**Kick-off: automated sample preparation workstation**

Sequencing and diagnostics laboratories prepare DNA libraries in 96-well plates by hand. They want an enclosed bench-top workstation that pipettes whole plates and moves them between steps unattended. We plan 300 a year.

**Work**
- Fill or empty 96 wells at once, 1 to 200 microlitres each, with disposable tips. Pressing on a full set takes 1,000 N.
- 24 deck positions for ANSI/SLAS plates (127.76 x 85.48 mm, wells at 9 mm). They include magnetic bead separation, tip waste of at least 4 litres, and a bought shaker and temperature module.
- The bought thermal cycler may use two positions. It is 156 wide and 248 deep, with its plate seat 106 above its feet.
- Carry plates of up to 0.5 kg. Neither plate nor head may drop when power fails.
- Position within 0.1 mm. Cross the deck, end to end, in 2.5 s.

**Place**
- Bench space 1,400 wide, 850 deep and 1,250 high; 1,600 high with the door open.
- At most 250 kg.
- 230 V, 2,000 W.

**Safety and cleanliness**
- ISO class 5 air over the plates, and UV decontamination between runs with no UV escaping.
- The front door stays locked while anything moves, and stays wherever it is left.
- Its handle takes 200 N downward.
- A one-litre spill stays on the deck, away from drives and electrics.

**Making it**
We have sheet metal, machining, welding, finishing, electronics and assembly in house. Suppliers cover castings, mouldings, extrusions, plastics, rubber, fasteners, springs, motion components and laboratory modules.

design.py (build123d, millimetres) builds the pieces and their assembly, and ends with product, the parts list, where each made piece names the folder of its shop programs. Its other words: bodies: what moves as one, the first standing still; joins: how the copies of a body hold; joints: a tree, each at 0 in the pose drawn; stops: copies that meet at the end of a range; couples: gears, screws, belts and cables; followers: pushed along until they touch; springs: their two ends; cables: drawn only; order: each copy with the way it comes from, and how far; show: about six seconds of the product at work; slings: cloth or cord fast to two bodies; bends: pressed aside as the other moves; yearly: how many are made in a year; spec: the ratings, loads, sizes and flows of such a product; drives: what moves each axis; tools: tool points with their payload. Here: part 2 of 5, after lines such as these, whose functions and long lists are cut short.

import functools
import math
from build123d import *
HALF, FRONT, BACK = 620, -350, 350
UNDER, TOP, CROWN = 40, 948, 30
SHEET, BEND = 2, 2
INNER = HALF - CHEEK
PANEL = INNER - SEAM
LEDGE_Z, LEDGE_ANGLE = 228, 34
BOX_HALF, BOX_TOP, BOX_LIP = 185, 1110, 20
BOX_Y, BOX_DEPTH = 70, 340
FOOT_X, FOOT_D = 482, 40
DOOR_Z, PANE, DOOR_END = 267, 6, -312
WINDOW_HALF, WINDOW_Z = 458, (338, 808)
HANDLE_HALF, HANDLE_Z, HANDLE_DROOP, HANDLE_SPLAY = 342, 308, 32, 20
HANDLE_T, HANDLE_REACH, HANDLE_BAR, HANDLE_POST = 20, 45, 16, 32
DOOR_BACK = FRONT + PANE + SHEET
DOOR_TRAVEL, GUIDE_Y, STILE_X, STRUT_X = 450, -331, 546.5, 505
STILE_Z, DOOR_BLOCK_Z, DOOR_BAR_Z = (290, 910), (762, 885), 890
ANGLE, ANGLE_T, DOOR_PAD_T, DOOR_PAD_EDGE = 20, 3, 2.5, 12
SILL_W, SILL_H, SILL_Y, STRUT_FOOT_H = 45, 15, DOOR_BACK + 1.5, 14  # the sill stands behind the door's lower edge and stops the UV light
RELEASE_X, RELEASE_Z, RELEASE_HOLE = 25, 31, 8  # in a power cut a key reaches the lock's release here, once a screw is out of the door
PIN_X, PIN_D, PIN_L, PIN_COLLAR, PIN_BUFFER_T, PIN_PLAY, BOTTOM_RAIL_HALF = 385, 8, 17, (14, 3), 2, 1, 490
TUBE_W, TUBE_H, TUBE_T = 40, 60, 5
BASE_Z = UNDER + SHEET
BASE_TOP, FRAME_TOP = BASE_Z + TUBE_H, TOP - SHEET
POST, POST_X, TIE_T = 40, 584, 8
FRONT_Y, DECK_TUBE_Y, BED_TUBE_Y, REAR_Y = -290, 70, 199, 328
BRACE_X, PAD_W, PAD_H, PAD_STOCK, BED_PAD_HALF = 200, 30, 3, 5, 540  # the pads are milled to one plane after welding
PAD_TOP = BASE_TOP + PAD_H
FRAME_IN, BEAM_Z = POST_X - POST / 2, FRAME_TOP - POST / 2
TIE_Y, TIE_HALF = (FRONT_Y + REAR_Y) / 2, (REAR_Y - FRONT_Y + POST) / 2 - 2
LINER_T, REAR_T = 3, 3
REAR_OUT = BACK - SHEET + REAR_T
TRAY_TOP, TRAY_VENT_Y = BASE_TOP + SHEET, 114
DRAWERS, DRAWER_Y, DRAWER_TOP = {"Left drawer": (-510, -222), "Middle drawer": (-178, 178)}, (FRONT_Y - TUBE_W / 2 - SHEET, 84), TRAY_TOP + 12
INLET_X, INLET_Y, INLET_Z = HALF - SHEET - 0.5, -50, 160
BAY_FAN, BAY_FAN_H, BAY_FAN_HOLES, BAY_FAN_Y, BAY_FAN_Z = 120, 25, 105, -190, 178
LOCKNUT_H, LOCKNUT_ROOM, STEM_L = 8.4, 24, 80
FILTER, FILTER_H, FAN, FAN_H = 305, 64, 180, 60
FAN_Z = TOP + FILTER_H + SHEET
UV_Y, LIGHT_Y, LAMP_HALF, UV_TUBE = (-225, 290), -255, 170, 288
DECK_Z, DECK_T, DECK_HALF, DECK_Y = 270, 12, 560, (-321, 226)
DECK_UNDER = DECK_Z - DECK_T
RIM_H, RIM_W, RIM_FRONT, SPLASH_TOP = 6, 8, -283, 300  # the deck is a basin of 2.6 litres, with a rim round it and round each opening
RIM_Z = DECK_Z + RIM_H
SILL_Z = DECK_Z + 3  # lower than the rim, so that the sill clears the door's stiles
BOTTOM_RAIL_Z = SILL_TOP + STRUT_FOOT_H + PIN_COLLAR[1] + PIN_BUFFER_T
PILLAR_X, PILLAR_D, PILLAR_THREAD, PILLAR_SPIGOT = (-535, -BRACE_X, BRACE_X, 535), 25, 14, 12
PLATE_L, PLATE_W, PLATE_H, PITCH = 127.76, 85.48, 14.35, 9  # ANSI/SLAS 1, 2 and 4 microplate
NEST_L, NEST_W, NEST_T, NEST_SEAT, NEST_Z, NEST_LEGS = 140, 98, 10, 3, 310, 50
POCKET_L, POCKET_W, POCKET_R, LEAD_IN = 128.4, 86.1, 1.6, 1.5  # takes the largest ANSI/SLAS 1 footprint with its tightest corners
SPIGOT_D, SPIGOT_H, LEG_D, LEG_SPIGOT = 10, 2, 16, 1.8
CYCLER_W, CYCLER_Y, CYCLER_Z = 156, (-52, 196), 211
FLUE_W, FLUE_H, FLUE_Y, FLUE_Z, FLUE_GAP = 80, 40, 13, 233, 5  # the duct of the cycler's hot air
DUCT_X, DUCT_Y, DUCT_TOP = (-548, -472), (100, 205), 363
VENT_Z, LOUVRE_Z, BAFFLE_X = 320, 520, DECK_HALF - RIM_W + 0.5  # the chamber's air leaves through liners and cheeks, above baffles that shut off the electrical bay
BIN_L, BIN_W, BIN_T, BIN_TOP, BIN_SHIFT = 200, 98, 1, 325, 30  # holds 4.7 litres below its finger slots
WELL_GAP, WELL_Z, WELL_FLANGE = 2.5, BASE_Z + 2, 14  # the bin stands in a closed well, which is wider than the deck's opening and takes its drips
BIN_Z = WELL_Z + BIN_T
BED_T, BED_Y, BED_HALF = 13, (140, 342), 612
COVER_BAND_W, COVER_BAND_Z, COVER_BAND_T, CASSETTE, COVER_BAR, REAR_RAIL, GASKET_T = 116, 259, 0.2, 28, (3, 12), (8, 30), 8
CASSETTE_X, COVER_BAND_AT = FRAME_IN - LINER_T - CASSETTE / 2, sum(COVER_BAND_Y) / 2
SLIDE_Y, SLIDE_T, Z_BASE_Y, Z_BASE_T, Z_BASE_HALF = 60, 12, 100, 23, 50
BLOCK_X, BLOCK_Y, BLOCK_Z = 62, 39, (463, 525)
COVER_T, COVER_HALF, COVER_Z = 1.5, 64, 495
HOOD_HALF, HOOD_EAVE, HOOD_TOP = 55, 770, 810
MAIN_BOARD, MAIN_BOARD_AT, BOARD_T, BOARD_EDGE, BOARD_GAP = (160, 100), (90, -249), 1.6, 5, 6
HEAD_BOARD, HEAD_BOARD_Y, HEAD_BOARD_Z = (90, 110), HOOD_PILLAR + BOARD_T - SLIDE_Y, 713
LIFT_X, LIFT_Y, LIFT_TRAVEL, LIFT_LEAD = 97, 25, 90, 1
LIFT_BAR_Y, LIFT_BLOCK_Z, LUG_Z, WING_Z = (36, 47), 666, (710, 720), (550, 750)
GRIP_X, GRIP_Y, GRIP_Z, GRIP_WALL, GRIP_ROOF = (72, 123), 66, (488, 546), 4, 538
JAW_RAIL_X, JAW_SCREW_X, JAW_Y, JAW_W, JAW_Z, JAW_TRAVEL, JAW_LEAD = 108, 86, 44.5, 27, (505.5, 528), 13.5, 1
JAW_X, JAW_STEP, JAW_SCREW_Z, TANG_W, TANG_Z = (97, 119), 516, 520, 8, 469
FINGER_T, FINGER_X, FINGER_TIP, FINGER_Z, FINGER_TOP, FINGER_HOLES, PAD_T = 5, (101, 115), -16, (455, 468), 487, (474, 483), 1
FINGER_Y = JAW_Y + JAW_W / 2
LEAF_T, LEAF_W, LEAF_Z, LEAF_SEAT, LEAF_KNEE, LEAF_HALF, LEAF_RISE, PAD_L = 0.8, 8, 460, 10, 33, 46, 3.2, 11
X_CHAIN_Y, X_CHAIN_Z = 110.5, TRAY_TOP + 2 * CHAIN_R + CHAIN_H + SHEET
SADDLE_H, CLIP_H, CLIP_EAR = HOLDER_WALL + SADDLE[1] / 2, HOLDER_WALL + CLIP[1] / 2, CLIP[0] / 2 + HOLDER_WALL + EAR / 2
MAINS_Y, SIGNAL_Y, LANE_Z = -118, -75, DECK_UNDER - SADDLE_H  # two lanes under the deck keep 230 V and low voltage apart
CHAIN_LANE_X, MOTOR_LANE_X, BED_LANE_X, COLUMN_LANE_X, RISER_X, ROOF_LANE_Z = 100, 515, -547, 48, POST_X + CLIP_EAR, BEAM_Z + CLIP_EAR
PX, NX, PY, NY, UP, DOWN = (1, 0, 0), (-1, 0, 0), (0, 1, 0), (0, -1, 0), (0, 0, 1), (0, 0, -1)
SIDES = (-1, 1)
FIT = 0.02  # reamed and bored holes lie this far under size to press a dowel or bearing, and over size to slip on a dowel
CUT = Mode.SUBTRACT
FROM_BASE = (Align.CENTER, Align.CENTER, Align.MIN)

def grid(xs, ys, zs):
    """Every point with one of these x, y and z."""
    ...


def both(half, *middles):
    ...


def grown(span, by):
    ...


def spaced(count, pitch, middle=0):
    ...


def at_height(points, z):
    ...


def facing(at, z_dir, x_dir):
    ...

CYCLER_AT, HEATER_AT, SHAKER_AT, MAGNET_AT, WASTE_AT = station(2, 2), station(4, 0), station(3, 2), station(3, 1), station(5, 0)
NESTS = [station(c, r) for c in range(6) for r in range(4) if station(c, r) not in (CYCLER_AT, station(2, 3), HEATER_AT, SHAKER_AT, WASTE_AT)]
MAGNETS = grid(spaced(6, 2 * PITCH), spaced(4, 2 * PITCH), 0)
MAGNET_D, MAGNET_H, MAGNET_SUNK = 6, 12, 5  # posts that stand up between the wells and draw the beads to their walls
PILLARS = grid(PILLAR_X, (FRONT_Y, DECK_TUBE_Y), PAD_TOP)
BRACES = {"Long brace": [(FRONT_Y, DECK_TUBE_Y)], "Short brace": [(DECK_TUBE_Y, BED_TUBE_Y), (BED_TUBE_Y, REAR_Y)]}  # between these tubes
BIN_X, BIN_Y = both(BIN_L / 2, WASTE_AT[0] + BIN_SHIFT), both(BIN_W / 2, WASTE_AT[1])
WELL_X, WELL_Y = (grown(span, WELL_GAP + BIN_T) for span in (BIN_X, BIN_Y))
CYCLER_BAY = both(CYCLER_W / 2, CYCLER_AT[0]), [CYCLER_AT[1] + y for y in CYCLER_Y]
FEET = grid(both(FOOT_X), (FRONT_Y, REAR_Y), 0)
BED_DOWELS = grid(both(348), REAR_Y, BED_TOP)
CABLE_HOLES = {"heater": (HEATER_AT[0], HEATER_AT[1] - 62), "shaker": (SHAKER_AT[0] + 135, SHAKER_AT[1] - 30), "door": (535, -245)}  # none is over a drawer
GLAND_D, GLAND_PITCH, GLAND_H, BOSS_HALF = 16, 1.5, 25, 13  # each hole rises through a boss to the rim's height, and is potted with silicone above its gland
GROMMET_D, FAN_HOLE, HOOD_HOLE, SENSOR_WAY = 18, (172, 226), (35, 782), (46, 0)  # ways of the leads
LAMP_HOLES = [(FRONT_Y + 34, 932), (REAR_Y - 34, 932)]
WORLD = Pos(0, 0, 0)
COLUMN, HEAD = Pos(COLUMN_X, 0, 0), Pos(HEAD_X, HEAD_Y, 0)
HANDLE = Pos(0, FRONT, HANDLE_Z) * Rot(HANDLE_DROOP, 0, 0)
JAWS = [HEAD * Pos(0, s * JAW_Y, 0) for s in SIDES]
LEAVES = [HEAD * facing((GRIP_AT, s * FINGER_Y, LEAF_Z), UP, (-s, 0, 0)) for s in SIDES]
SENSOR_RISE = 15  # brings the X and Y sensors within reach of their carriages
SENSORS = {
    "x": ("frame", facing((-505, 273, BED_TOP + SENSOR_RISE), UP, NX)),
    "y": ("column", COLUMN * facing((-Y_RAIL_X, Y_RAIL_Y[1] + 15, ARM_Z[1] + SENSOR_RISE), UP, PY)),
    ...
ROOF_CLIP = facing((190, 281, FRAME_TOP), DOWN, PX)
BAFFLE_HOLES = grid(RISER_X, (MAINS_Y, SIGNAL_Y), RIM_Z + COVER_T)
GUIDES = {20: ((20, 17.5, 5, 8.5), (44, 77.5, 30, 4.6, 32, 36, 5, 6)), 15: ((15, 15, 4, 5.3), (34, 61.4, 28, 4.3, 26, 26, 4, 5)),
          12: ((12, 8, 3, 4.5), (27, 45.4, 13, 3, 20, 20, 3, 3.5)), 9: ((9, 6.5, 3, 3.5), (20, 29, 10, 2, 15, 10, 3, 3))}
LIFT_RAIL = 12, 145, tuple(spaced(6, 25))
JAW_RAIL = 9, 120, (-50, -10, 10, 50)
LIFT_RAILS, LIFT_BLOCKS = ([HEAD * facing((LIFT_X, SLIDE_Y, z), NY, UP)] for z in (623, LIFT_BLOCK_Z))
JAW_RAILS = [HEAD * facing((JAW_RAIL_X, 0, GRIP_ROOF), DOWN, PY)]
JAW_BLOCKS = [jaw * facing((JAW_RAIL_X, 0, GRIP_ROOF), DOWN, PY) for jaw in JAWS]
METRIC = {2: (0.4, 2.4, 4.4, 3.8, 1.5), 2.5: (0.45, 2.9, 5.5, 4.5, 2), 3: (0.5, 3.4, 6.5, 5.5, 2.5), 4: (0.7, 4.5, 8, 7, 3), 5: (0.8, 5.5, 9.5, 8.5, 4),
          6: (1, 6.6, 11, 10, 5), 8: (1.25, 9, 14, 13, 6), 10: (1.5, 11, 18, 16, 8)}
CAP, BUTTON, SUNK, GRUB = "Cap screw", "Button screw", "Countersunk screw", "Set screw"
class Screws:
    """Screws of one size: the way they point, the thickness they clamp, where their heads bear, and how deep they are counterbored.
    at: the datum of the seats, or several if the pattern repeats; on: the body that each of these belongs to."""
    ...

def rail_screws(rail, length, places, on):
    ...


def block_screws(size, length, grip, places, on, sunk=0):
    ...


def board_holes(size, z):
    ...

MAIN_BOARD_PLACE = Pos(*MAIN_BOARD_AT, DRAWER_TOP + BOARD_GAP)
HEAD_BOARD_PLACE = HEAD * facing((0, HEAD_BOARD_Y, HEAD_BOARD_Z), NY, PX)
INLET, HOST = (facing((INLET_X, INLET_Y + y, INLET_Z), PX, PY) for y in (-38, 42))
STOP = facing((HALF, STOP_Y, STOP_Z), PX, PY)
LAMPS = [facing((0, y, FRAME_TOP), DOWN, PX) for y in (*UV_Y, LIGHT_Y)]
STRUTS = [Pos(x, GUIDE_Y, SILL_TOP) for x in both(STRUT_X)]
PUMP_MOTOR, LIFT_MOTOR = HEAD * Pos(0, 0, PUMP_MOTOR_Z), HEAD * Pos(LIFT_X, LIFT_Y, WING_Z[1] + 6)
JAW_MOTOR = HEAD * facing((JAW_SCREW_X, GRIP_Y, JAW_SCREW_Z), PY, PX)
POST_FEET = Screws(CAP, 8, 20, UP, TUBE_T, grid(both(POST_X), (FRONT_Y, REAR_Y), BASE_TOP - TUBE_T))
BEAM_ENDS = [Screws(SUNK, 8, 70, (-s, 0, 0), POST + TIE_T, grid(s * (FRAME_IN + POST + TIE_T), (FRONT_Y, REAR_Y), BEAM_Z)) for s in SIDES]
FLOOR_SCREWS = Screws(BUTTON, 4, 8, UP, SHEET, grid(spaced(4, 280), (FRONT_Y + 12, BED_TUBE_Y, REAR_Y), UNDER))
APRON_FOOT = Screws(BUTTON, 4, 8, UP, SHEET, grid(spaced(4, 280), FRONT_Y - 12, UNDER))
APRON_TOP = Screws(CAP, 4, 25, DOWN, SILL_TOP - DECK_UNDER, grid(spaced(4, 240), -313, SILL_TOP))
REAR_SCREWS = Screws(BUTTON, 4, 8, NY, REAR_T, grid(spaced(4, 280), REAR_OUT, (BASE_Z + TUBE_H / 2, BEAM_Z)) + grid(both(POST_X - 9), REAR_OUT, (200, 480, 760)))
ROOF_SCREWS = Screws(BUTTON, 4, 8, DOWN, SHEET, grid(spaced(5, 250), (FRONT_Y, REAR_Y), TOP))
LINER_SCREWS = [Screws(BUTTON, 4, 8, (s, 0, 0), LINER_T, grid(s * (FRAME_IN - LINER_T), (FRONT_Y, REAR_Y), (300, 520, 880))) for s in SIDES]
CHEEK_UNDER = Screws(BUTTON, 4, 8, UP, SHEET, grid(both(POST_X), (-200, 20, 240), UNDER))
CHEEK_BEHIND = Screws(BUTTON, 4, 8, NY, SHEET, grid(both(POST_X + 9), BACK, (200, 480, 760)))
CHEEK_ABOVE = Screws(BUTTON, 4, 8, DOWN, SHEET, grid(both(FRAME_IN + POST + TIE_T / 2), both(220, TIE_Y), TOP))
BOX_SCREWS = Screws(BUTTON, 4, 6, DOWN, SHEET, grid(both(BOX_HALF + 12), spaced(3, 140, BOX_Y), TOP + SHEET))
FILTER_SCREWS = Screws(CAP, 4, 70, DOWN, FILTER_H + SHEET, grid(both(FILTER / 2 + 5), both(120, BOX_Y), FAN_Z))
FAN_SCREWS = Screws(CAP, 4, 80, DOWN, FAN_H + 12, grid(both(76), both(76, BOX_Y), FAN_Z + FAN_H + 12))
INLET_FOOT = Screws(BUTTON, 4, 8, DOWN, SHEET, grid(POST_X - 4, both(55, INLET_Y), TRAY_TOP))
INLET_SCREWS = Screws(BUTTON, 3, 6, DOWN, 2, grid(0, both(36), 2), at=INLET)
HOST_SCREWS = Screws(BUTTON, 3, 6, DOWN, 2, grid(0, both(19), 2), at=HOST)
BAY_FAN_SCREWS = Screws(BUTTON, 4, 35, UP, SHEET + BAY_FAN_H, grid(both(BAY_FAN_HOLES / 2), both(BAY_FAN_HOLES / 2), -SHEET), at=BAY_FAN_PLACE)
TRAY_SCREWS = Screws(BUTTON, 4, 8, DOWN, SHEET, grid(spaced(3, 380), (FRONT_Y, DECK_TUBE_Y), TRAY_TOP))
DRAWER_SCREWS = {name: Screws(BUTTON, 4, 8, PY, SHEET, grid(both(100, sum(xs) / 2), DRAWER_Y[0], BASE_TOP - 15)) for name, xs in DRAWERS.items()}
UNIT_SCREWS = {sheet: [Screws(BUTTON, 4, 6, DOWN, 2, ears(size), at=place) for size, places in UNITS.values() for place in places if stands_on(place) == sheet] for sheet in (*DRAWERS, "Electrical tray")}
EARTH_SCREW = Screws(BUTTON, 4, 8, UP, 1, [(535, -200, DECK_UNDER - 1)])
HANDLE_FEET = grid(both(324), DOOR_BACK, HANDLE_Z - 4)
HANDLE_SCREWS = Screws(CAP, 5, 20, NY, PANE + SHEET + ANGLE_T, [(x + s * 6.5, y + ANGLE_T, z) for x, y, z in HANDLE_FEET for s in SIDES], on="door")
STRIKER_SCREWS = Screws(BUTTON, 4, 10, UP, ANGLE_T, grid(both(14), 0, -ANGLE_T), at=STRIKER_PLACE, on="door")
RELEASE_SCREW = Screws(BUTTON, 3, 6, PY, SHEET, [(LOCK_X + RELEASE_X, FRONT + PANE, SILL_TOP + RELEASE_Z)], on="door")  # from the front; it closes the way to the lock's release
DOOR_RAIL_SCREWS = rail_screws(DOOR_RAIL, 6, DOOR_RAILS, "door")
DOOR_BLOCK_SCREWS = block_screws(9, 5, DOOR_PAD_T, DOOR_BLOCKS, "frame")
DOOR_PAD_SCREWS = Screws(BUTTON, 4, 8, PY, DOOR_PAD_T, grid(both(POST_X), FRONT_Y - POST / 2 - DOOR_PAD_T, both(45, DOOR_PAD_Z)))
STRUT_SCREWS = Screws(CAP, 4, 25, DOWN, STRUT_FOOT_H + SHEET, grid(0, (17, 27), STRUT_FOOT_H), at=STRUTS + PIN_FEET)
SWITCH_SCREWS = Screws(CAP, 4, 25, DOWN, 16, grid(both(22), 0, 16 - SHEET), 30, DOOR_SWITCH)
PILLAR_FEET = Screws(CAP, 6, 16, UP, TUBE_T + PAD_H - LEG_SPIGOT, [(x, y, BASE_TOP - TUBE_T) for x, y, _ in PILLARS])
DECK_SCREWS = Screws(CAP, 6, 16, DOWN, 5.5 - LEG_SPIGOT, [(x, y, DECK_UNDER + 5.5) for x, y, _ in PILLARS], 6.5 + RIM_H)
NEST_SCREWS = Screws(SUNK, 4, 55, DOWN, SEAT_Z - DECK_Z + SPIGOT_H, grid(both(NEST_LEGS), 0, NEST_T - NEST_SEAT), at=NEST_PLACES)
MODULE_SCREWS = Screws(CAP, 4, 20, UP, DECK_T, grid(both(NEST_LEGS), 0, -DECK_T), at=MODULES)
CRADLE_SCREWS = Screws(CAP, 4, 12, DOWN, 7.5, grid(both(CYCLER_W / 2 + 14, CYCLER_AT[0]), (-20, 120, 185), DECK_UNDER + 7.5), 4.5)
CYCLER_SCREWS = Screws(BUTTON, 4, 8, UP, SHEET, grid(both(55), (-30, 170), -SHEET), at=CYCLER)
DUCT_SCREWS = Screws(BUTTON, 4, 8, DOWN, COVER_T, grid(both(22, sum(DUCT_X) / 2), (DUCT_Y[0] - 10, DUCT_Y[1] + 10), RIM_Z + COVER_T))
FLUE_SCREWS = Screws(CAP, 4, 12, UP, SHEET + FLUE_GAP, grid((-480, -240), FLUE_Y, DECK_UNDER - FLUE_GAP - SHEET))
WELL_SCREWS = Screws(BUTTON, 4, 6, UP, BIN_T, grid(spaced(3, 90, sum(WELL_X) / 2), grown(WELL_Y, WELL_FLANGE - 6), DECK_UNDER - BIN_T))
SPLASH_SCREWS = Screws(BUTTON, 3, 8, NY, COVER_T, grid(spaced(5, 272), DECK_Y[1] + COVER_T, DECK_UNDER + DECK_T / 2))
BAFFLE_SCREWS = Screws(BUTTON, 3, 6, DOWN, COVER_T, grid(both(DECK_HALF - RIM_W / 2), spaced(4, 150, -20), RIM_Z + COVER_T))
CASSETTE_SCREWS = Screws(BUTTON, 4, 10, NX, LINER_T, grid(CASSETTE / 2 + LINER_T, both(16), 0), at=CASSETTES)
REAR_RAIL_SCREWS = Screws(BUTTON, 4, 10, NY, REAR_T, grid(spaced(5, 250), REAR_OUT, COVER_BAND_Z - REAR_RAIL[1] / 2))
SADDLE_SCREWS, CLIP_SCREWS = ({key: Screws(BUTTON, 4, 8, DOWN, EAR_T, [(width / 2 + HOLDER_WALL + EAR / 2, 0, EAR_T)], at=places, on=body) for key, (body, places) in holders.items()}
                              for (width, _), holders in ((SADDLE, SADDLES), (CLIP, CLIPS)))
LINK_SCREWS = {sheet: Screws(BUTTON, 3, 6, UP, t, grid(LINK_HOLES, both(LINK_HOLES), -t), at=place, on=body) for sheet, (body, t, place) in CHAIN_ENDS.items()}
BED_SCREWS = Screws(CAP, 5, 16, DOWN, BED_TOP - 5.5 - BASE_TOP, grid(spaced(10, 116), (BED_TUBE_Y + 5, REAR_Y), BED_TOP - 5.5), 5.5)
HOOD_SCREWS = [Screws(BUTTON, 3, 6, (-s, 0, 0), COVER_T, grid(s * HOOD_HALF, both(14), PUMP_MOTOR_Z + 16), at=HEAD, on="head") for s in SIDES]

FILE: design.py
COVER_STAY = Screws(CAP, 3, 30, PY, COVER_T + SLIDE_Y - BLOCK_Y, [(54, -SLIDE_Y - COVER_T, 500)], at=HEAD, on="head")
COVER_FACE_SCREWS = Screws(BUTTON, 3, 4, PY, 0, grid((-48, 28), -SLIDE_Y - COVER_T, 550), at=HEAD, on="head")
BLOCK_FACE_SCREW = Screws(BUTTON, 3, 4, PY, 0, [(-PITCH, -BLOCK_Y, 483)], at=HEAD, on="head")  # blanks a test point for the block's earthing
# Gripper
LIFT_RAIL_SCREWS = rail_screws(LIFT_RAIL, 10, LIFT_RAILS, "head")
LIFT_BLOCK_SCREWS = block_screws(12, 14, LIFT_BAR_Y[1] - LIFT_BAR_Y[0], LIFT_BLOCKS, "gripper")
LIFT_PLATE_SCREWS = Screws(CAP, 4, 14, DOWN, 6, grid(both(12, LIFT_X), SLIDE_Y + SLIDE_T / 2, WING_Z[1] + 6), at=HEAD, on="head")
NEMA11 = grid(both(11.5), both(11.5), -6)  # NEMA 11 flange
LIFT_MOTOR_SCREWS = Screws(CAP, 2.5, 10, UP, 6, NEMA11, at=LIFT_MOTOR, on="head")
LIFT_NUT_SCREWS = Screws(CAP, 2.5, 10, DOWN, 4, grid(both(7.5, LIFT_X), LIFT_Y, LUG_Z[1] + 4), at=HEAD, on="gripper")
GRIP_SCREWS = Screws(SUNK, 4, 16, UP, GRIP_Z[1] - GRIP_ROOF, grid(both(7, LIFT_X), sum(LIFT_BAR_Y) / 2, GRIP_ROOF), at=HEAD, on="gripper")
JAW_RAIL_SCREWS = rail_screws(JAW_RAIL, 8, JAW_RAILS, "gripper")
JAW_BODIES = ["front jaw", "rear jaw"]
JAW_BLOCK_SCREWS = block_screws(9, 25, JAW_Z[1] - JAW_Z[0], JAW_BLOCKS, JAW_BODIES)
JAW_NUT_SCREWS = Screws(CAP, 2, 14, UP, JAW_STEP - JAW_Z[0], grid(both(4, JAW_SCREW_X), 0, JAW_Z[0]), at=JAWS, on=JAW_BODIES)
NEMA8 = grid(both(8), both(8), -GRIP_WALL)  # NEMA 8 flange
JAW_MOTOR_SCREWS = Screws(CAP, 2, 6, UP, GRIP_WALL, NEMA8, at=JAW_MOTOR, on="gripper")
FINGER_SCREWS = [Screws(BUTTON, 3, 10, (0, -s, 0), FINGER_T, grid(JAW_RAIL_X, s * (FINGER_Y + FINGER_T), FINGER_HOLES), at=HEAD, on=b) for s, b in zip(SIDES, JAW_BODIES)]
LEAF_SCREWS = Screws(BUTTON, 3, 5, NY, LEAF_T, grid(both(LEAF_SEAT / 2), LEAF_T, 0), at=LEAVES, on=JAW_BODIES)
GRIP_COVER_SCREWS = Screws(BUTTON, 3, 6, NX, COVER_T, grid(GRIP_X[1] + COVER_T, spaced(3, 40), GRIP_ROOF + 4), at=HEAD, on="gripper")
SENSOR_SCREWS = {key: Screws(CAP, 2.5, 10 + rise, DOWN, 6 + rise, grid(both(6), 0, 6), at=place, on=body) for key, (body, place) in SENSORS.items() for rise in [SENSOR_RISE * (key in ("x", "y"))]}


# ---------------------------------------------------------------- what is pressed into the sheets
def under(pattern, depth):
    """Places along the screws of a pattern, so far under their heads."""
    return [place * Pos(0, 0, -depth) for place in pattern.places]


CLINCH = {3: (4.2, 6.3, 1.5), 4: (5.4, 7.9, 2)}  # self-clinching nuts: shank, body, height
CLINCHED = {"Roof": [BOX_SCREWS, FILTER_SCREWS], "Fan plate": [FAN_SCREWS], "Lower panel": [APRON_TOP], "Cycler cradle": [CRADLE_SCREWS], **UNIT_SCREWS,
            "Inlet panel": [INLET_SCREWS, HOST_SCREWS], "Motor bracket": HOOD_SCREWS, "Head cover": [COVER_FACE_SCREWS]}
GAUGE = {"Head cover": COVER_T, "Rear panel": REAR_T}
EARTHS = {"Electrical tray": Pos(250, -95, BASE_TOP), "Floor": facing((440, X_CHAIN_Y, UNDER), UP, NX), "Inlet panel": facing((INLET_X, INLET_Y + 5, INLET_Z + 30), NX, PY),
          "Lower panel": facing((310, -330, UNDER), UP, NX), "Rear panel": facing((BED_LANE_X, REAR_OUT, 165), NY, DOWN), "Roof": facing((470, 270, TOP), DOWN, PX),
          "Left cheek": facing((-HALF, -100, 200), PX, UP), "Right cheek": facing((HALF, -155, 190), NX, PY),
          "Left drawer": Pos(-420, MAINS_Y, DRAWER_TOP - SHEET), "Middle drawer": Pos(135, MAINS_Y, DRAWER_TOP - SHEET)}
LAMP_STUDS = [lamp * Pos(x, 0, -SHEET) for lamp in LAMPS for x in both(LAMP_HALF - 7)]
CLIP_STUD = ROOF_CLIP * Pos(CLIP_EAR, 0, -SHEET)
LUGS = {sheet: stud * Pos(0, 0, GAUGE.get(sheet, SHEET)) for sheet, stud in EARTHS.items()}
STUD_D = 4
INSERTS = {  # the hole that each kind takes, and the sheet and place of each copy
    **{f"Clinch nut M{d}": (shank, [(sheet, place * Rot(180, 0, 0)) for sheet, patterns in CLINCHED.items() for s in patterns if s.d == d for place in under(s, s.grip + GAUGE.get(sheet, SHEET))])
       for d, (shank, _, _) in CLINCH.items()},
    "Standoff": (4.2, [(sheet, place * Pos(p)) for sheet, place, size in (("Middle drawer", MAIN_BOARD_PLACE, MAIN_BOARD), ("Motor bracket", HEAD_BOARD_PLACE, HEAD_BOARD))
                       for p in board_holes(size, -BOARD_GAP - SHEET)]),
    "Stud": (STUD_D, [*EARTHS.items(), *[("Roof", place) for place in (*LAMP_STUDS, CLIP_STUD)]]),
}
GROMMETS = [("Roof-1", facing((*FAN_HOLE, FRAME_TOP), DOWN, PX)),
            *[(f"Baffle-{k}", Pos(s * x, y, z)) for k, s in enumerate(SIDES, 1) for x, y, z in BAFFLE_HOLES],
            *[(f"Liner-{k}", facing((s * (FRAME_IN - LINER_T), *hole), (-s, 0, 0), UP)) for k, s in enumerate(SIDES, 1) for hole in LAMP_HOLES],
            ("Hood side-2", HEAD * facing((HOOD_HALF, *HOOD_HOLE), PX, UP))]


# ---------------------------------------------------------------- sketches and features
def spot(axis, at, u, v):
    return Vector({"x": (at, u, v), "y": (u, at, v), "z": (u, v, at)}[axis])


def outline(axis, at, corners):
    """A closed sketch square to an axis, through corners (u, v) or (u, v, radius)."""
    points = [spot(axis, at, *c[:2]) for c in corners]
    runs = []
    for k, (corner, p) in enumerate(zip(corners, points)):
        if len(corner) > 2 and corner[2]:
            a, b = (points[k - 1] - p).normalized(), (points[(k + 1) % len(points)] - p).normalized()
            half = math.radians(a.get_angle(b)) / 2
            reach = corner[2] / math.tan(half)
            runs.append((p + a * reach, p + (a + b).normalized() * corner[2] * (1 / math.sin(half) - 1), p + b * reach))
        else:
            runs.append((p,))
    edges = []
    for run, following in zip(runs, runs[1:] + runs[:1]):
        if len(run) == 3:
            edges.append(Edge.make_three_point_arc(*run))
        if (following[0] - run[-1]).length > 1e-6:
            edges.append(Edge.make_line(run[-1], following[0]))
    return Face(Wire(edges))


def slab(axis, span, corners, mode=Mode.ADD):
    """Extrudes a sketch along an axis, over a span."""
    extrude(outline(axis, min(span), corners), abs(span[1] - span[0]), dir=spot(axis, 1, 0, 0), mode=mode)


def rect(us, vs, r=0):
    return [(us[0], vs[0], r), (us[1], vs[0], r), (us[1], vs[1], r), (us[0], vs[1], r)]


def block(xs, ys, zs, mode=Mode.ADD):
    slab("z", zs, rect(xs, ys), mode)


def fold(axis, span, path, t=SHEET, r=BEND):
    """Bent sheet: one face follows the path, and the metal lies to its left. A third number is that bend's own inside radius."""
    ways = [Vector(b[0] - a[0], b[1] - a[1]).normalized() for a, b in zip(path, path[1:])]
    near, far = [], []
    for k, p in enumerate(path):
        a, b = ways[max(k - 1, 0)], ways[min(k, len(ways) - 1)]
        shift = Vector(-a.Y - b.Y, a.X + b.X) * (t / (1 + a.dot(b)))
        turn, inside = a.cross(b).Z, p[2] if len(p) > 2 else r
        radii = (0, 0) if abs(turn) < 1e-9 else (inside + t, inside) if turn > 0 else (inside, inside + t)
        near.append((p[0], p[1], radii[0]))
        far.append((p[0] + shift.X, p[1] + shift.Y, radii[1]))
    slab(axis, span, near + far[::-1])


def rounds(d, points, way, length, mode=Mode.ADD):
    with Locations(*[Plane(p, z_dir=way) for p in points]):
        Cylinder(d / 2, length, align=FROM_BASE, mode=mode)


def holes(d, points, way, depth):
    rounds(d, points, way, depth, CUT)


def seat(d, points, way, depth):
    """A bore with a lead-in."""
    holes(d, points, way, depth)
    with Locations(*[Plane(p, z_dir=way) for p in points]):
        Cone(d / 2 + 0.3, d / 2, 0.3, align=FROM_BASE, mode=CUT)

def threaded(d, points, way, depth):
    """Blind tapped holes, drilled three pitches deeper than their thread."""
    holes(d, points, way, depth)
    holes(round(d - METRIC[d][0], 1) if d > 2.5 else d - METRIC[d][0], points, way, depth + 3 * METRIC[d][0])


def slots(size, points, way, depth, along=PX):
    with Locations(*[Plane(p, x_dir=along, z_dir=way) for p in points]) as places:
        sketch = outline("z", 0, rect(both(size[0] / 2), both(size[1] / 2), min(size) / 2))
        cutters = [Solid.extrude(sketch, (0, 0, depth)).moved(place) for place in places.locations]
    add(cutters, mode=CUT)


def sink(screws, datum, d, start, depth, cone=0):
    """Cuts along each screw of a pattern, from start under its head."""
    with Locations(*[datum.inverse() * place * Pos(0, 0, -start - depth) for place in screws.places]):
        if cone:
            Cone(d / 2, cone / 2, depth, align=FROM_BASE, mode=CUT)
        else:
            Cylinder(d / 2, depth, align=FROM_BASE, mode=CUT)


def clear(*patterns, datum=WORLD):
    """Clearance holes, with their counterbores or countersinks, in a piece that is drawn about this datum."""
    for s in patterns:
        sink(s, datum, METRIC[s.d][1], 0, s.grip)
        if s.sunk:
            sink(s, datum, METRIC[s.d][2], -s.sunk, s.sunk)
        if s.kind == SUNK:
            sink(s, datum, s.d, 0, 0.62 * s.d, 2.24 * s.d)


def tap(*patterns, datum=WORLD, through=0):
    """Tapped holes, blind or through a wall of that thickness."""
    for s in patterns:
        pitch = METRIC[s.d][0]
        depth = through or math.ceil(2 * (s.length - s.grip + 1.5 * pitch)) / 2
        sink(s, datum, s.d, s.grip, depth)
        if not through:
            sink(s, datum, round(s.d - pitch, 1) if s.d > 2.5 else s.d - pitch, s.grip, depth + 3 * pitch)


def insert_holes(sheet, datum=WORLD):
    for d, copies in INSERTS.values():
        places = [datum.inverse() * place for owner, place in copies if owner == sheet]
        if places:
            with Locations(*places):
                Cylinder(d / 2, 2 * GAUGE.get(sheet, SHEET) + 1, mode=CUT)


def turned(profile):
    """Revolves (radius, z) about Z."""
    revolve(outline("y", 0, profile), Axis.Z)


def hexagon(flats, z, height, mode=Mode.ADD):
    r = flats / math.sqrt(3)
    slab("z", (z, z + height), [(r * math.cos(k * math.pi / 3), r * math.sin(k * math.pi / 3)) for k in range(6)], mode)


def hull(circles, grow):
    """The corners of a band round pulleys (x, y, radius), listed anticlockwise; a roller on its back has a negative radius."""
    normals = []
    for (x0, y0, r0), (x1, y1, r1) in zip(circles, circles[1:] + circles[:1]):
        normals.append(math.atan2(y1 - y0, x1 - x0) - math.acos((r0 - r1) / math.hypot(x1 - x0, y1 - y0)))
    corners = []
    for k, (x, y, r) in enumerate(circles):
        wrap = (normals[k] - normals[k - 1]) % math.copysign(2 * math.pi, r)
        for share in (0.25, 0.75):
            turn, reach = normals[k - 1] + share * wrap, (r + grow) / math.cos(wrap / 4)
            corners.append((x + reach * math.cos(turn), y + reach * math.sin(turn), abs(r + grow)))
    return corners


# ---------------------------------------------------------------- base and frame
def box_section(axis, span, middle):
    slab(axis, span, rect(both(TUBE_W / 2, middle), (BASE_Z, BASE_TOP), TUBE_T))
    slab(axis, span, rect(both(TUBE_W / 2 - TUBE_T, middle), (BASE_Z + TUBE_T, BASE_TOP - TUBE_T)), CUT)


def foot_holes():
    holes(10, [(x, y, BASE_Z) for x, y, _ in FEET], UP, TUBE_H)  # both walls are tapped in one pass


def make_side_tube():
    with BuildPart() as p:
        box_section("y", (FRONT_Y - TUBE_W / 2, REAR_Y + TUBE_W / 2), POST_X)
        clear(POST_FEET)
        sink(POST_FEET, WORLD, 14, TUBE_T - TUBE_H, TUBE_T)
        tap(CHEEK_UNDER, INLET_FOOT, through=TUBE_T)
        tap(CLIP_SCREWS["side tube"], datum=Pos(-2 * POST_X, 0, 0), through=TUBE_T)
    return p.part


def make_front_tube():
    with BuildPart() as p:
        box_section("x", both(FRAME_IN), FRONT_Y)
        foot_holes()
        clear(PILLAR_FEET)
        sink(PILLAR_FEET, WORLD, 11, TUBE_T - TUBE_H, TUBE_T)
        tap(FLOOR_SCREWS, APRON_FOOT, TRAY_SCREWS, *DRAWER_SCREWS.values(), through=TUBE_T)
    return p.part


def make_deck_tube():
    with BuildPart() as p:
        box_section("x", both(FRAME_IN), DECK_TUBE_Y)
        clear(PILLAR_FEET)
        sink(PILLAR_FEET, WORLD, 11, TUBE_T - TUBE_H, TUBE_T)
        tap(TRAY_SCREWS, through=TUBE_T)
    return p.part


def make_bed_tube():
    with BuildPart() as p:
        box_section("x", both(FRAME_IN), BED_TUBE_Y)
        tap(FLOOR_SCREWS, BED_SCREWS, through=TUBE_T)
    return p.part


def make_rear_tube():
    with BuildPart() as p:
        box_section("x", both(FRAME_IN), REAR_Y)
        foot_holes()
        tap(FLOOR_SCREWS, BED_SCREWS, REAR_SCREWS, through=TUBE_T)
        holes(6 - FIT, at_height(BED_DOWELS, BASE_TOP), DOWN, TUBE_T)  # reamed together with the pad, after welding
    return p.part


def brace_length(name):
    front, rear = BRACES[name][0]
    return rear - front - TUBE_W


def make_brace(name):
    with BuildPart() as p:
        box_section("y", (0, brace_length(name)), 0)
        holes(5, [(0, brace_length(name) / 2, BASE_Z)], UP, TUBE_T)  # vents it for welding
    return p.part


def make_pillar_pad():
    with BuildPart() as p:
        block(both(PAD_W / 2), both(PAD_W / 2), (-PAD_H, 0))
        holes(PILLAR_SPIGOT + 0.1, [(0, 0, 0)], DOWN, PAD_H)
    return p.part


def bed_pad(y):
    block(both(BED_PAD_HALF), both(PAD_W / 2, y), (BASE_TOP, PAD_TOP))
    clear(BED_SCREWS)


def make_front_bed_pad():
    with BuildPart() as p:
        bed_pad(BED_TUBE_Y)
    return p.part


def make_rear_bed_pad():
    with BuildPart() as p:
        bed_pad(REAR_Y)
        holes(METRIC[10][1], at_height(FEET, BASE_TOP), UP, PAD_H)
        holes(6 - FIT, at_height(BED_DOWELS, BASE_TOP), UP, PAD_H)
    return p.part


POST_WALL, POST_CORE = 5, 6.8


def post_section(axis, span, u, v):
    """The frame's extrusion: a square tube with four ribs to a core that is tapped M8."""
    slab(axis, span, rect(both(POST / 2, u), both(POST / 2, v), 2))
    inner = POST / 2 - POST_WALL
    for c, s in ((1, 0), (0, 1), (-1, 0), (0, -1)):
        void = [(7, -5), (inner, 2 - inner), (inner, inner - 2), (7, 5)]
        slab(axis, span, [(u + a * c - b * s, v + a * s + b * c, 0.5) for a, b in void], CUT)
    holes(POST_CORE, [spot(axis, span[0], u, v)], spot(axis, 1, 0, 0), span[1] - span[0])


def post(y):
    datum = Pos(POST_X, y, 0)
    post_section("z", (BASE_TOP, FRAME_TOP), 0, 0)
    holes(8, [(0, 0, BASE_TOP)], UP, 18)
    clear(BEAM_ENDS[1], datum=datum)
    tap(LINER_SCREWS[1], CLIP_SCREWS["posts"], datum=datum, through=POST_WALL)
    return datum


def make_front_post():
    with BuildPart() as p:
        datum = post(FRONT_Y)
        for turn in (0, 180):
            tap(DOOR_PAD_SCREWS, datum=datum * Rot(0, 0, turn), through=POST_WALL)
    return p.part


def make_rear_post():
    with BuildPart() as p:
        datum = post(REAR_Y)
        for turn in (0, 180):
            tap(REAR_SCREWS, CHEEK_BEHIND, datum=datum * Rot(0, 0, turn), through=POST_WALL)
    return p.part


def make_top_beam():
    with BuildPart() as p:
        post_section("x", both(FRAME_IN), REAR_Y, BEAM_Z)
        for s in SIDES:
            holes(8, [(s * FRAME_IN, REAR_Y, BEAM_Z)], (-s, 0, 0), 24)
        tap(ROOF_SCREWS, REAR_SCREWS, through=POST_WALL)
        for y in (0, FRONT_Y - REAR_Y):  # it serves at the rear and at the front
            tap(CLIP_SCREWS["beams"], datum=Pos(0, y, 0), through=POST_WALL)
    return p.part


def make_side_tie():
    with BuildPart() as p:
        block((FRAME_IN + POST, FRAME_IN + POST + TIE_T), both(TIE_HALF, TIE_Y), both(POST / 2, BEAM_Z))
        clear(BEAM_ENDS[1])
        tap(CHEEK_ABOVE)
    return p.part


# ---------------------------------------------------------------- cabinet
REAR_HALF = POST_X


def cheek():
    k, front, top = SHEET + BEND, FRONT + SHEET, TOP - SHEET
    slab("x", (HALF - SHEET, HALF), [(front, UNDER + k), (BACK - k, UNDER + k), (BACK - k, top), (front, top, CROWN - SHEET)])
    fold("z", (UNDER + k, top), [(HALF, BACK - 2 * k), (HALF, BACK), (REAR_HALF + 1, BACK)])
    fold("y", (front, BACK - k), [(INNER, UNDER), (HALF, UNDER), (HALF, UNDER + 2 * k)])
    slots((70, 5), grid(HALF, both(40, 205), spaced(12, 11, LOUVRE_Z)), NX, SHEET, PY)  # the chamber's air leaves here, above the reach of the UV light
    clear(CHEEK_UNDER, CHEEK_BEHIND)


def make_right_cheek():
    with BuildPart() as p:
        cheek()
        slab("x", (HALF - SHEET, HALF), rect(both(64, INLET_Y), both(48, INLET_Z), 6), CUT)  # window for the sockets
        slots((60, 5), grid(HALF, both(35, -245), spaced(12, 11, BAY_FAN_Z)), NX, SHEET, PY)  # the bay's air comes in here, in the deck's shade from the UV lamps
        holes(22.3, [STOP.position], NX, SHEET)  # IEC 60947 22 mm cut-out
        insert_holes("Right cheek")
    return p.part


def make_left_cheek():
    with BuildPart() as p:
        cheek()
        slots((48, 5), grid(HALF, both(27, BAY_FAN_Y), spaced(11, 8, BAY_FAN_Z)), NX, SHEET, PY)  # grille of the bay's fan
        slots((FLUE_W - 6, 9), grid(HALF, FLUE_Y, spaced(3, 12, FLUE_Z)), NX, SHEET, PY)  # outlet of the cycler's duct
        mirror(about=Plane.YZ, mode=Mode.REPLACE)
        clear(BAY_FAN_SCREWS)
        insert_holes("Left cheek")
    return p.part


def band():
    fold("x", (INNER, HALF), [(BACK, TOP), (FRONT, TOP, CROWN - SHEET), (FRONT, UNDER)])
    clear(CHEEK_ABOVE)


def make_right_band():
    with BuildPart() as p:
        band()
    return p.part


def make_left_band():
    with BuildPart() as p:
        band()
        mirror(about=Plane.YZ, mode=Mode.REPLACE)
    return p.part


def make_apron():
    ledge = FRONT + (DECK_UNDER - LEDGE_Z) * math.tan(math.radians(LEDGE_ANGLE))
    with BuildPart() as p:
        fold("x", both(PANEL), [(-304, DECK_UNDER), (ledge, DECK_UNDER), (FRONT, LEDGE_Z), (FRONT, UNDER), (FRONT_Y - 6, UNDER)])
        slots((METRIC[4][1], 20), [place.position + (0, 10 - METRIC[4][1] / 2, 0) for place in APRON_FOOT.places], UP, SHEET)  # slides off its loosened screws
        holes(LOCKNUT_ROOM, at_height(FEET, UNDER), UP, SHEET)
        insert_holes("Lower panel")
    return p.part


def make_floor():
    with BuildPart() as p:
        slab("z", (UNDER, BASE_Z), rect(both(PANEL), (FRONT_Y + 6, BACK - 2 * SHEET), 2))
        holes(LOCKNUT_ROOM, at_height(FEET, UNDER), UP, SHEET)
        slots((6, 50), grid(spaced(24, 40), 138, UNDER), UP, SHEET)  # vents
        clear(FLOOR_SCREWS)
        insert_holes("Floor")
    return p.part


def make_rear_panel():
    with BuildPart() as p:
        slab("y", (REAR_OUT - REAR_T, REAR_OUT), rect(both(REAR_HALF), (UNDER, FRAME_TOP), 2))
        clear(REAR_SCREWS, REAR_RAIL_SCREWS)
        insert_holes("Rear panel")
    return p.part


def rear_rail_spans():
    depth, height = REAR_RAIL
    return both(CASSETTE_X - CASSETTE / 2 - 1), (BACK - SHEET - depth, BACK - SHEET), (COVER_BAND_Z - height, COVER_BAND_Z)


def make_rear_rail():  # stiffens the rear panel, and carries the rear edge of the roll-up covers
    with BuildPart() as p:
        block(*rear_rail_spans())
        tap(REAR_RAIL_SCREWS, through=REAR_RAIL[0])
    return p.part


def make_roof():
    with BuildPart() as p:
        slab("z", (FRAME_TOP, TOP), rect(both(PANEL), (DOOR_END + 2, BACK), 2))
        slots((125, 14), grid(both(68), spaced(13, 20, BOX_Y), TOP), DOWN, SHEET)  # grille under the filter
        holes(GROMMET_D, [(*FAN_HOLE, TOP)], DOWN, SHEET)
        clear(ROOF_SCREWS)
        insert_holes("Roof")
    return p.part


def make_liner():
    front, rear = both(POST / 2 + 0.5, FRONT_Y), REAR_Y - POST / 2 - 0.5
    notch, top, pad = FRAME_TOP - POST - 0.5, FRAME_TOP - 0.5, DOOR_BLOCK_Z[0] - DOOR_PAD_EDGE - 2
    low, baffle, deck = LEDGE_Z - 5, RIM_Z + COVER_T, DECK_Y[1] + 0.5
    with BuildPart() as p:
        slab("x", (FRAME_IN - LINER_T, FRAME_IN), [(FRONT + 3, low), (front[1], low), (front[1], baffle), (deck, baffle), (deck, low), (BACK - 4, low), (BACK - 4, notch), (rear, notch), (rear, top),
                                                   (front[1], top), (front[1], notch), (front[0] + 1, notch), (front[0] + 1, pad), (FRONT + 3, pad)])
        holes(GROMMET_D, [(FRAME_IN, *hole) for hole in LAMP_HOLES], NX, LINER_T)
        slots((90, 5), grid(FRAME_IN, sum(DUCT_Y) / 2, spaced(6, 11, VENT_Z)), NX, LINER_T, PY)  # narrow enough to keep the chamber about 10 Pa above the room
        clear(LINER_SCREWS[1], CASSETTE_SCREWS)
    return p.part


def make_baffle():  # from the deck's rim, under the liner, to the cheek
    (front, rear), out, liner, post = both(BACK - SHEET - 0.5), HALF - SHEET - 0.5, FRAME_IN + 0.5, FRAME_IN + POST + 0.5
    (before, behind), back = both(POST / 2 + 0.5, FRONT_Y), REAR_Y - POST / 2 - 0.5
    with BuildPart() as p:
        slab("z", (RIM_Z, RIM_Z + COVER_T), [(liner, front), (out, front), (out, rear, 3), (post, rear), (post, back), (liner, back), (liner, DECK_Y[1]), (BAFFLE_X, DECK_Y[1]), (BAFFLE_X, behind + 0.5),
                                             (post, behind + 0.5), (post, before), (liner, before)])
        holes(GROMMET_D, BAFFLE_HOLES, DOWN, COVER_T)
        clear(BAFFLE_SCREWS)
    return p.part


def make_filter_box():
    k, ys = SHEET + BEND, both(BOX_DEPTH / 2, BOX_Y)
    with BuildPart() as p:
        fold("y", (ys[0] + k, ys[1] - k), [(BOX_HALF + BOX_LIP, TOP + SHEET), (BOX_HALF, TOP + SHEET), (BOX_HALF, BOX_TOP), (-BOX_HALF, BOX_TOP), (-BOX_HALF, TOP + SHEET), (-BOX_HALF - BOX_LIP, TOP + SHEET)])
        fold("x", both(BOX_HALF - k), [(ys[1], TOP), (ys[1], BOX_TOP), (ys[0], BOX_TOP), (ys[0], TOP)])
        for y in (ys[0], ys[1] - SHEET):
            block(both(BOX_HALF), (y, y + SHEET), (TOP, BOX_TOP - k))
        slots((110, 6), grid(both(62), spaced(16, 14, BOX_Y), BOX_TOP), DOWN, SHEET)  # air intake
        clear(BOX_SCREWS)
    return p.part


def make_fan_plate():
    with BuildPart() as p:
        slab("z", (FAN_Z - SHEET, FAN_Z), rect(both(FILTER / 2 + 12), both(FILTER / 2, BOX_Y), 3))
        holes(FAN - 8, [(0, BOX_Y, FAN_Z)], DOWN, SHEET)
        clear(FILTER_SCREWS)
        insert_holes("Fan plate")
    return p.part


def make_tray():
    with BuildPart() as p:
        fold("x", both(FRAME_IN - 2), [(FRONT_Y - TUBE_W / 2, BASE_TOP), (BED_Y[0] - 2, BASE_TOP), (BED_Y[0] - 2, BASE_TOP + 22)])  # the lip guides the X chain
        for x, y, _ in PILLARS:
            slab("z", (BASE_TOP, TRAY_TOP), rect(both(PAD_W / 2 + 5, x), both(PAD_W / 2 + 10, y), 3), CUT)
        slab("z", (BASE_TOP, TRAY_TOP), rect(grown(WELL_X, 1.5), grown(WELL_Y, 1.5), 3), CUT)
        holes(14, grid(both(FOOT_X), FRONT_Y, BASE_TOP), UP, SHEET)
        slots((6, 28), grid(spaced(22, 20, 330), TRAY_VENT_Y, BASE_TOP), UP, SHEET)  # air from the floor's vents
        clear(TRAY_SCREWS, LINK_SCREWS["Electrical tray"])
        insert_holes("Electrical tray")
    return p.part


def make_drawer(name):  # slides out to the front on its two flanges, once the lower panel is off
    (left, right), (front, rear), k = DRAWERS[name], DRAWER_Y, SHEET + BEND
    with BuildPart() as p:
        fold("y", (front + k, rear), [(right, TRAY_TOP), (right, DRAWER_TOP), (left, DRAWER_TOP), (left, TRAY_TOP)])
        fold("x", (left + k, right - k), [(front + 2 * k, DRAWER_TOP), (front, DRAWER_TOP), (front, BASE_TOP - 25)])
        clear(DRAWER_SCREWS[name])
        insert_holes(name)
    return p.part


def make_inlet_panel():
    with BuildPart() as p:
        fold("y", both(70, INLET_Y), [(POST_X - 14, BASE_TOP), (INLET_X, BASE_TOP), (INLET_X, INLET_Z + 54)])
        slab("x", (INLET_X - SHEET, INLET_X), rect(both(14.3, INLET.position.Y), both(29.3, INLET_Z), 1), CUT)
        holes(24, [HOST.position], NX, SHEET)
        clear(INLET_FOOT)
        insert_holes("Inlet panel")
    return p.part


# ---------------------------------------------------------------- door
def make_pane():
    with BuildPart() as p:
        fold("x", both(PANEL), [(DOOR_END, TOP), (FRONT, TOP, CROWN - PANE), (FRONT, DOOR_Z)], PANE)
        slots((23, 10), HANDLE_FEET, NY, PANE + SHEET)  # the handle's screws clamp through spacers, and the acrylic is free to grow
        holes(RELEASE_HOLE, [place.position for place in RELEASE_SCREW.places], NY, PANE)  # the screw's head sits in this, on the door frame
    return p.part


def make_door_frame():
    with BuildPart() as p:
        fold("x", both(PANEL), [(DOOR_END, TOP - PANE), (FRONT + PANE, TOP - PANE, CROWN - PANE - SHEET), (FRONT + PANE, DOOR_Z)])
        slab("y", (FRONT, DOOR_BACK), rect(both(WINDOW_HALF), WINDOW_Z, 3), CUT)
        clear(HANDLE_SCREWS, RELEASE_SCREW)
    return p.part


def stile():
    x, y = STILE_X, DOOR_BACK
    slab("z", STILE_Z, [(x, y), (x, y + ANGLE), (x - ANGLE_T, y + ANGLE), (x - ANGLE_T, y + ANGLE_T), (x - ANGLE, y + ANGLE_T), (x - ANGLE, y)])
    tap(DOOR_RAIL_SCREWS, through=ANGLE_T)


def make_right_stile():
    with BuildPart() as p:
        stile()
    return p.part


def make_left_stile():
    with BuildPart() as p:
        stile()
        mirror(about=Plane.YZ, mode=Mode.REPLACE)
    return p.part


def angle_section(y, z):
    return [(y, z), (y + ANGLE, z), (y + ANGLE, z + ANGLE_T), (y + ANGLE_T, z + ANGLE_T), (y + ANGLE_T, z + ANGLE), (y, z + ANGLE)]


def make_door_bar():
    y, z = DOOR_BACK, DOOR_BAR_Z
    with BuildPart() as p:
        slab("x", both(STILE_X - ANGLE - 1), angle_section(y, z))
        holes(METRIC[6][1], grid(both(STRUT_X), GUIDE_Y, z), UP, ANGLE_T)
    return p.part


def make_bottom_rail():
    y, z = DOOR_BACK, BOTTOM_RAIL_Z
    with BuildPart() as p:
        slab("x", both(BOTTOM_RAIL_HALF), angle_section(y, z))
        holes(PIN_D + 2 * PIN_PLAY, grid(both(PIN_X), GUIDE_Y, z), UP, ANGLE_T)
        clear(HANDLE_SCREWS, STRIKER_SCREWS)
        tap(RELEASE_SCREW, through=ANGLE_T)
    return p.part


def make_door_pad():
    x, y = STILE_X + GUIDES[9][1][2], FRONT_Y - POST / 2
    with BuildPart() as p:
        fold("z", grown(DOOR_BLOCK_Z, DOOR_PAD_EDGE), [(POST_X + 12, y), (x, y), (x, GUIDE_Y - DOOR_PAD_EDGE)], DOOR_PAD_T, DOOR_PAD_T)
        slots((9.5, METRIC[4][1]), [place.position for place in DOOR_PAD_SCREWS.places], PY, DOOR_PAD_T)  # set to the door's width as it is hung
        clear(DOOR_BLOCK_SCREWS)
    return p.part


def make_door_sill():
    y, z = SILL_Y, SILL_Z
    with BuildPart() as p:
        slab("x", both(DECK_HALF), [(y, z), (y + SILL_W, z), (y + SILL_W, z + SHEET), (y + SHEET, z + SHEET), (y + SHEET, z + SILL_H), (y, z + SILL_H)])
        clear(APRON_TOP, STRUT_SCREWS, SWITCH_SCREWS)
    return p.part


def handle_section():
    half, lean = HANDLE_T / 2, HANDLE_T / 2 * math.tan(math.radians(HANDLE_DROOP))
    return [(-lean, -half), (lean, half), (-HANDLE_REACH, half, half), (-HANDLE_REACH, -half, half)]


def handle_opening():
    splay, post, deep, out = math.tan(math.radians(HANDLE_SPLAY)), HANDLE_HALF - HANDLE_POST, HANDLE_REACH - HANDLE_BAR, 18
    return [(post + out * splay, out), (-post - out * splay, out), (deep * splay - post, -deep, 8), (post - deep * splay, -deep, 8)]


def make_handle():
    splay = math.tan(math.radians(HANDLE_SPLAY))
    with BuildPart() as p:
        slab("x", both(HANDLE_HALF + 10), handle_section())
        slab("z", both(HANDLE_T), [(s * (HANDLE_HALF + y * splay), y) for s, y in ((1, 20), (-1, 20), (-1, -60), (1, -60))], Mode.INTERSECT)
        slab("z", both(HANDLE_T), handle_opening(), CUT)
        tap(HANDLE_SCREWS, datum=HANDLE)
    return p.part


def make_strut_foot():
    with BuildPart() as p:
        slab("z", (0, STRUT_FOOT_H), rect(both(8), (-7, 33), 2))
        holes(6, [(0, 0, 0)], UP, STRUT_FOOT_H)
        clear(STRUT_SCREWS, datum=STRUTS[0])
    return p.part


# ---------------------------------------------------------------- deck
def basin():
    """The deck's sunk floor: it keeps off the edges, the bin, the cycler, the exhaust duct and the heater's cable hole."""
    side, rear, r = DECK_HALF - RIM_W, DECK_Y[1] - RIM_W, 6.5
    (left, right), (front, _) = (grown(span, RIM_W) for span in CYCLER_BAY)
    bin_x, bin_y, duct_x, duct_y = BIN_X[0] - RIM_W, BIN_Y[1] + RIM_W, DUCT_X[1] + 4, DUCT_Y[0] - 20
    boss = rect(both(BOSS_HALF + 1, CABLE_HOLES["heater"][0]), (RIM_FRONT, CABLE_HOLES["heater"][1] + BOSS_HALF))
    corners = [(-side, RIM_FRONT), *[boss[k][:2] for k in (0, 3, 2, 1)], (bin_x, RIM_FRONT), (bin_x, bin_y), (side, bin_y), (side, rear), (right, rear), (right, front), (left, front), (left, rear),
               (duct_x, rear), (duct_x, duct_y), (-side, duct_y)]
    return [(x, y, r) for x, y in corners]


def make_deck():
    zs = DECK_UNDER, RIM_Z
    with BuildPart() as p:
        slab("z", zs, rect(both(DECK_HALF), DECK_Y, 2))
        slab("z", (DECK_Z, RIM_Z), basin(), CUT)
        block(both(DECK_HALF), (DECK_Y[0], SILL_Y + SILL_W + 0.5), (SILL_Z, RIM_Z), CUT)  # ledge for the door's sill
        rounds(2 * BOSS_HALF, [(*CABLE_HOLES["shaker"], DECK_Z)], UP, RIM_H)
        slab("z", zs, rect(*(grown(span, 1) for span in CYCLER_BAY), 7), CUT)
        slab("z", zs, rect(grown(BIN_X, 1.5), grown(BIN_Y, 1.5), 4.2), CUT)  # the waste bin lifts out through this
        holes(SPIGOT_D + 0.1, [(x + s * NEST_LEGS, y, DECK_Z) for x, y in NESTS for s in SIDES], DOWN, SPIGOT_H)
        holes(PILLAR_SPIGOT + 0.1, at_height(PILLARS, DECK_UNDER), UP, SPIGOT_H)
        holes(GLAND_D, [(*hole, RIM_Z) for hole in CABLE_HOLES.values()], DOWN, RIM_Z - DECK_UNDER)  # tapped M16 x 1.5
        clear(DECK_SCREWS, APRON_TOP, CRADLE_SCREWS, MODULE_SCREWS)
        tap(NEST_SCREWS, STRUT_SCREWS, SWITCH_SCREWS, EARTH_SCREW, DUCT_SCREWS, through=RIM_Z - DECK_UNDER)
        tap(FLUE_SCREWS, SPLASH_SCREWS, WELL_SCREWS, BAFFLE_SCREWS, SADDLE_SCREWS["deck"], CLIP_SCREWS["deck"], SENSOR_SCREWS["bin"])
    return p.part


def make_cycler_gasket():  # bonded to the rim, and stretched round the cycler
    with BuildPart() as p:
        slab("z", (RIM_Z, RIM_Z + SHEET), rect(*(grown(span, RIM_W - 1) for span in CYCLER_BAY), 6))
        slab("z", (RIM_Z, RIM_Z + SHEET), rect(*(grown(span, -0.3) for span in CYCLER_BAY), 5.7), CUT)
    return p.part

def make_splash_strip():  # keeps drops and tips out of the X axis
    with BuildPart() as p:
        slab("y", (DECK_Y[1], DECK_Y[1] + COVER_T), rect(both(DECK_HALF), (COVER_BAND_Z - 12, SPLASH_TOP), 3))
        clear(SPLASH_SCREWS)
    return p.part


def spigot(d, outside):
    return [(d / 2 - 0.3, -LEG_SPIGOT), (d / 2, 0.3 - LEG_SPIGOT), (d / 2, 0), (outside / 2 - 0.3, 0), (outside / 2, 0.3)]


def make_deck_pillar():
    length, end = DECK_UNDER - PAD_TOP, [(0, -LEG_SPIGOT), *spigot(PILLAR_SPIGOT, PILLAR_D)]
    with BuildPart() as p:
        turned(end + [(r, length - z) for r, z in end[::-1]])
        threaded(6, [(0, 0, -LEG_SPIGOT)], UP, PILLAR_THREAD)
        threaded(6, [(0, 0, length + LEG_SPIGOT)], DOWN, PILLAR_THREAD)
    return p.part


def nest(magnets):
    floor = NEST_T - NEST_SEAT
    with BuildPart() as p:
        slab("z", (0, NEST_T), rect(both(NEST_L / 2), both(NEST_W / 2), 4))
        slab("z", (floor, NEST_T), rect(both(POCKET_L / 2), both(POCKET_W / 2), POCKET_R), CUT)
        chamfer(p.faces().sort_by(Axis.Z)[-1].inner_wires()[0].edges(), LEAD_IN)
        if magnets:
            holes(MAGNET_D + 0.1, [(x, y, floor) for x, y, _ in MAGNETS], DOWN, MAGNET_SUNK)  # each stands between four wells
        else:
            slab("z", (0, floor), rect(both(38), both(28), 8), CUT)
        holes(SPIGOT_D + 0.1, grid(both(NEST_LEGS), 0, 0), UP, SPIGOT_H)
        holes(4.5, grid(both(NEST_LEGS), 0, 0), UP, floor)
        with Locations(*grid(both(NEST_LEGS), 0, floor - 2.48)):
            Cone(2, 4.48, 2.48, align=FROM_BASE, mode=CUT)
    return p.part


def make_nest():
    return nest(False)


def make_magnet_nest():
    return nest(True)


def leg_end():
    return [(METRIC[4][1] / 2, -LEG_SPIGOT), *spigot(SPIGOT_D, LEG_D)]


def make_nest_leg():
    with BuildPart() as p:
        turned(leg_end() + [(r, NEST_Z - DECK_Z - z) for r, z in leg_end()[::-1]])
    return p.part


def make_cradle():
    x, half, lip = CYCLER_AT[0], CYCLER_W / 2 + 2, CYCLER_W / 2 + 23
    with BuildPart() as p:
        fold("y", (-38, 205), [(x + lip, DECK_UNDER), (x + half, DECK_UNDER), (x + half, CYCLER_Z), (x - half, CYCLER_Z), (x - half, DECK_UNDER), (x - lip, DECK_UNDER)])
        slab("x", both(lip, x), rect(both(FLUE_W / 2 - SHEET, FLUE_Y), both(14, FLUE_Z), 4), CUT)  # the cycler draws air on the right and blows it out on the left
        clear(CYCLER_SCREWS)
        insert_holes("Cycler cradle")
    return p.part


FLUE_X = SHEET + 0.5 - HALF, CYCLER_BAY[0][0] - 2 * SHEET - 0.5


def make_cycler_duct():  # from the cradle to the left cheek, clear of the deck
    with BuildPart() as p:
        slab("x", FLUE_X, rect(both(FLUE_W / 2, FLUE_Y), both(FLUE_H / 2, FLUE_Z)))
        slab("x", FLUE_X, rect(both(FLUE_W / 2 - SHEET, FLUE_Y), both(FLUE_H / 2 - SHEET, FLUE_Z)), CUT)
        clear(FLUE_SCREWS)
        sink(FLUE_SCREWS, WORLD, 8, SHEET - FLUE_H, SHEET)
    return p.part


def tub_sides(xs, ys, floor, top):
    """Front and ends of a welded tub; they stand on its bottom, against its back."""
    (left, right), (front, rear), low = xs, ys, floor + BIN_T
    fold("z", (low, top), [(left, rear - BIN_T), (left, front), (right, front), (right, rear - BIN_T)], BIN_T, BIN_T)
    slab("x", xs, [(rear - 2 * BIN_T, low), (rear - BIN_T, low), (rear - BIN_T, low + BIN_T)], CUT)


def make_waste_bin():  # its front and ends
    with BuildPart() as p:
        tub_sides(BIN_X, BIN_Y, BIN_Z, BIN_TOP)
        slots((50, 18), [(BIN_X[0], WASTE_AT[1], BIN_TOP - 19)], PX, BIN_L, PY)  # for the fingers
    return p.part


def make_waste_bin_back():  # with the bottom
    with BuildPart() as p:
        fold("x", BIN_X, [(BIN_Y[0], BIN_Z), (BIN_Y[1], BIN_Z), (BIN_Y[1], BIN_TOP)], BIN_T, BIN_T)
    return p.part


def make_waste_well():  # its front and ends; the rim lies under the deck on a bead of sealant
    (left, right), (front, rear), k = WELL_X, WELL_Y, 2 * BIN_T
    with BuildPart() as p:
        tub_sides(WELL_X, WELL_Y, WELL_Z, DECK_UNDER - k)
        for x in (left, right - BIN_T):
            block((x, x + BIN_T), (front + k, rear - BIN_T), (DECK_UNDER - k, DECK_UNDER))
        fold("x", grown(WELL_X, -k), [(front + BIN_T, DECK_UNDER - 2 * k), (front + BIN_T, DECK_UNDER), (front - WELL_FLANGE, DECK_UNDER)], BIN_T, BIN_T)
        clear(WELL_SCREWS)
    return p.part


def make_waste_well_back():  # with the bottom
    (front, rear), top = WELL_Y, DECK_UNDER - BIN_T
    with BuildPart() as p:
        fold("x", WELL_X, [(front, WELL_Z), (rear, WELL_Z), (rear, top), (rear + WELL_FLANGE, top)], BIN_T, BIN_T)
        clear(WELL_SCREWS)
    return p.part


def make_exhaust_duct():
    k, z, (a, b) = 2 * COVER_T, RIM_Z + COVER_T, DUCT_Y
    with BuildPart() as p:
        fold("x", (DUCT_X[0], DUCT_X[1] - k), [(b + 17, z), (b, z), (b, DUCT_TOP), (a, DUCT_TOP), (a, z), (a - 17, z)], COVER_T, COVER_T)
        fold("y", (a + k, b - k), [(DUCT_X[1], RIM_Z + 17), (DUCT_X[1], DUCT_TOP), (DUCT_X[1] - 2 * k, DUCT_TOP)], COVER_T, COVER_T)
        clear(DUCT_SCREWS)
    return p.part
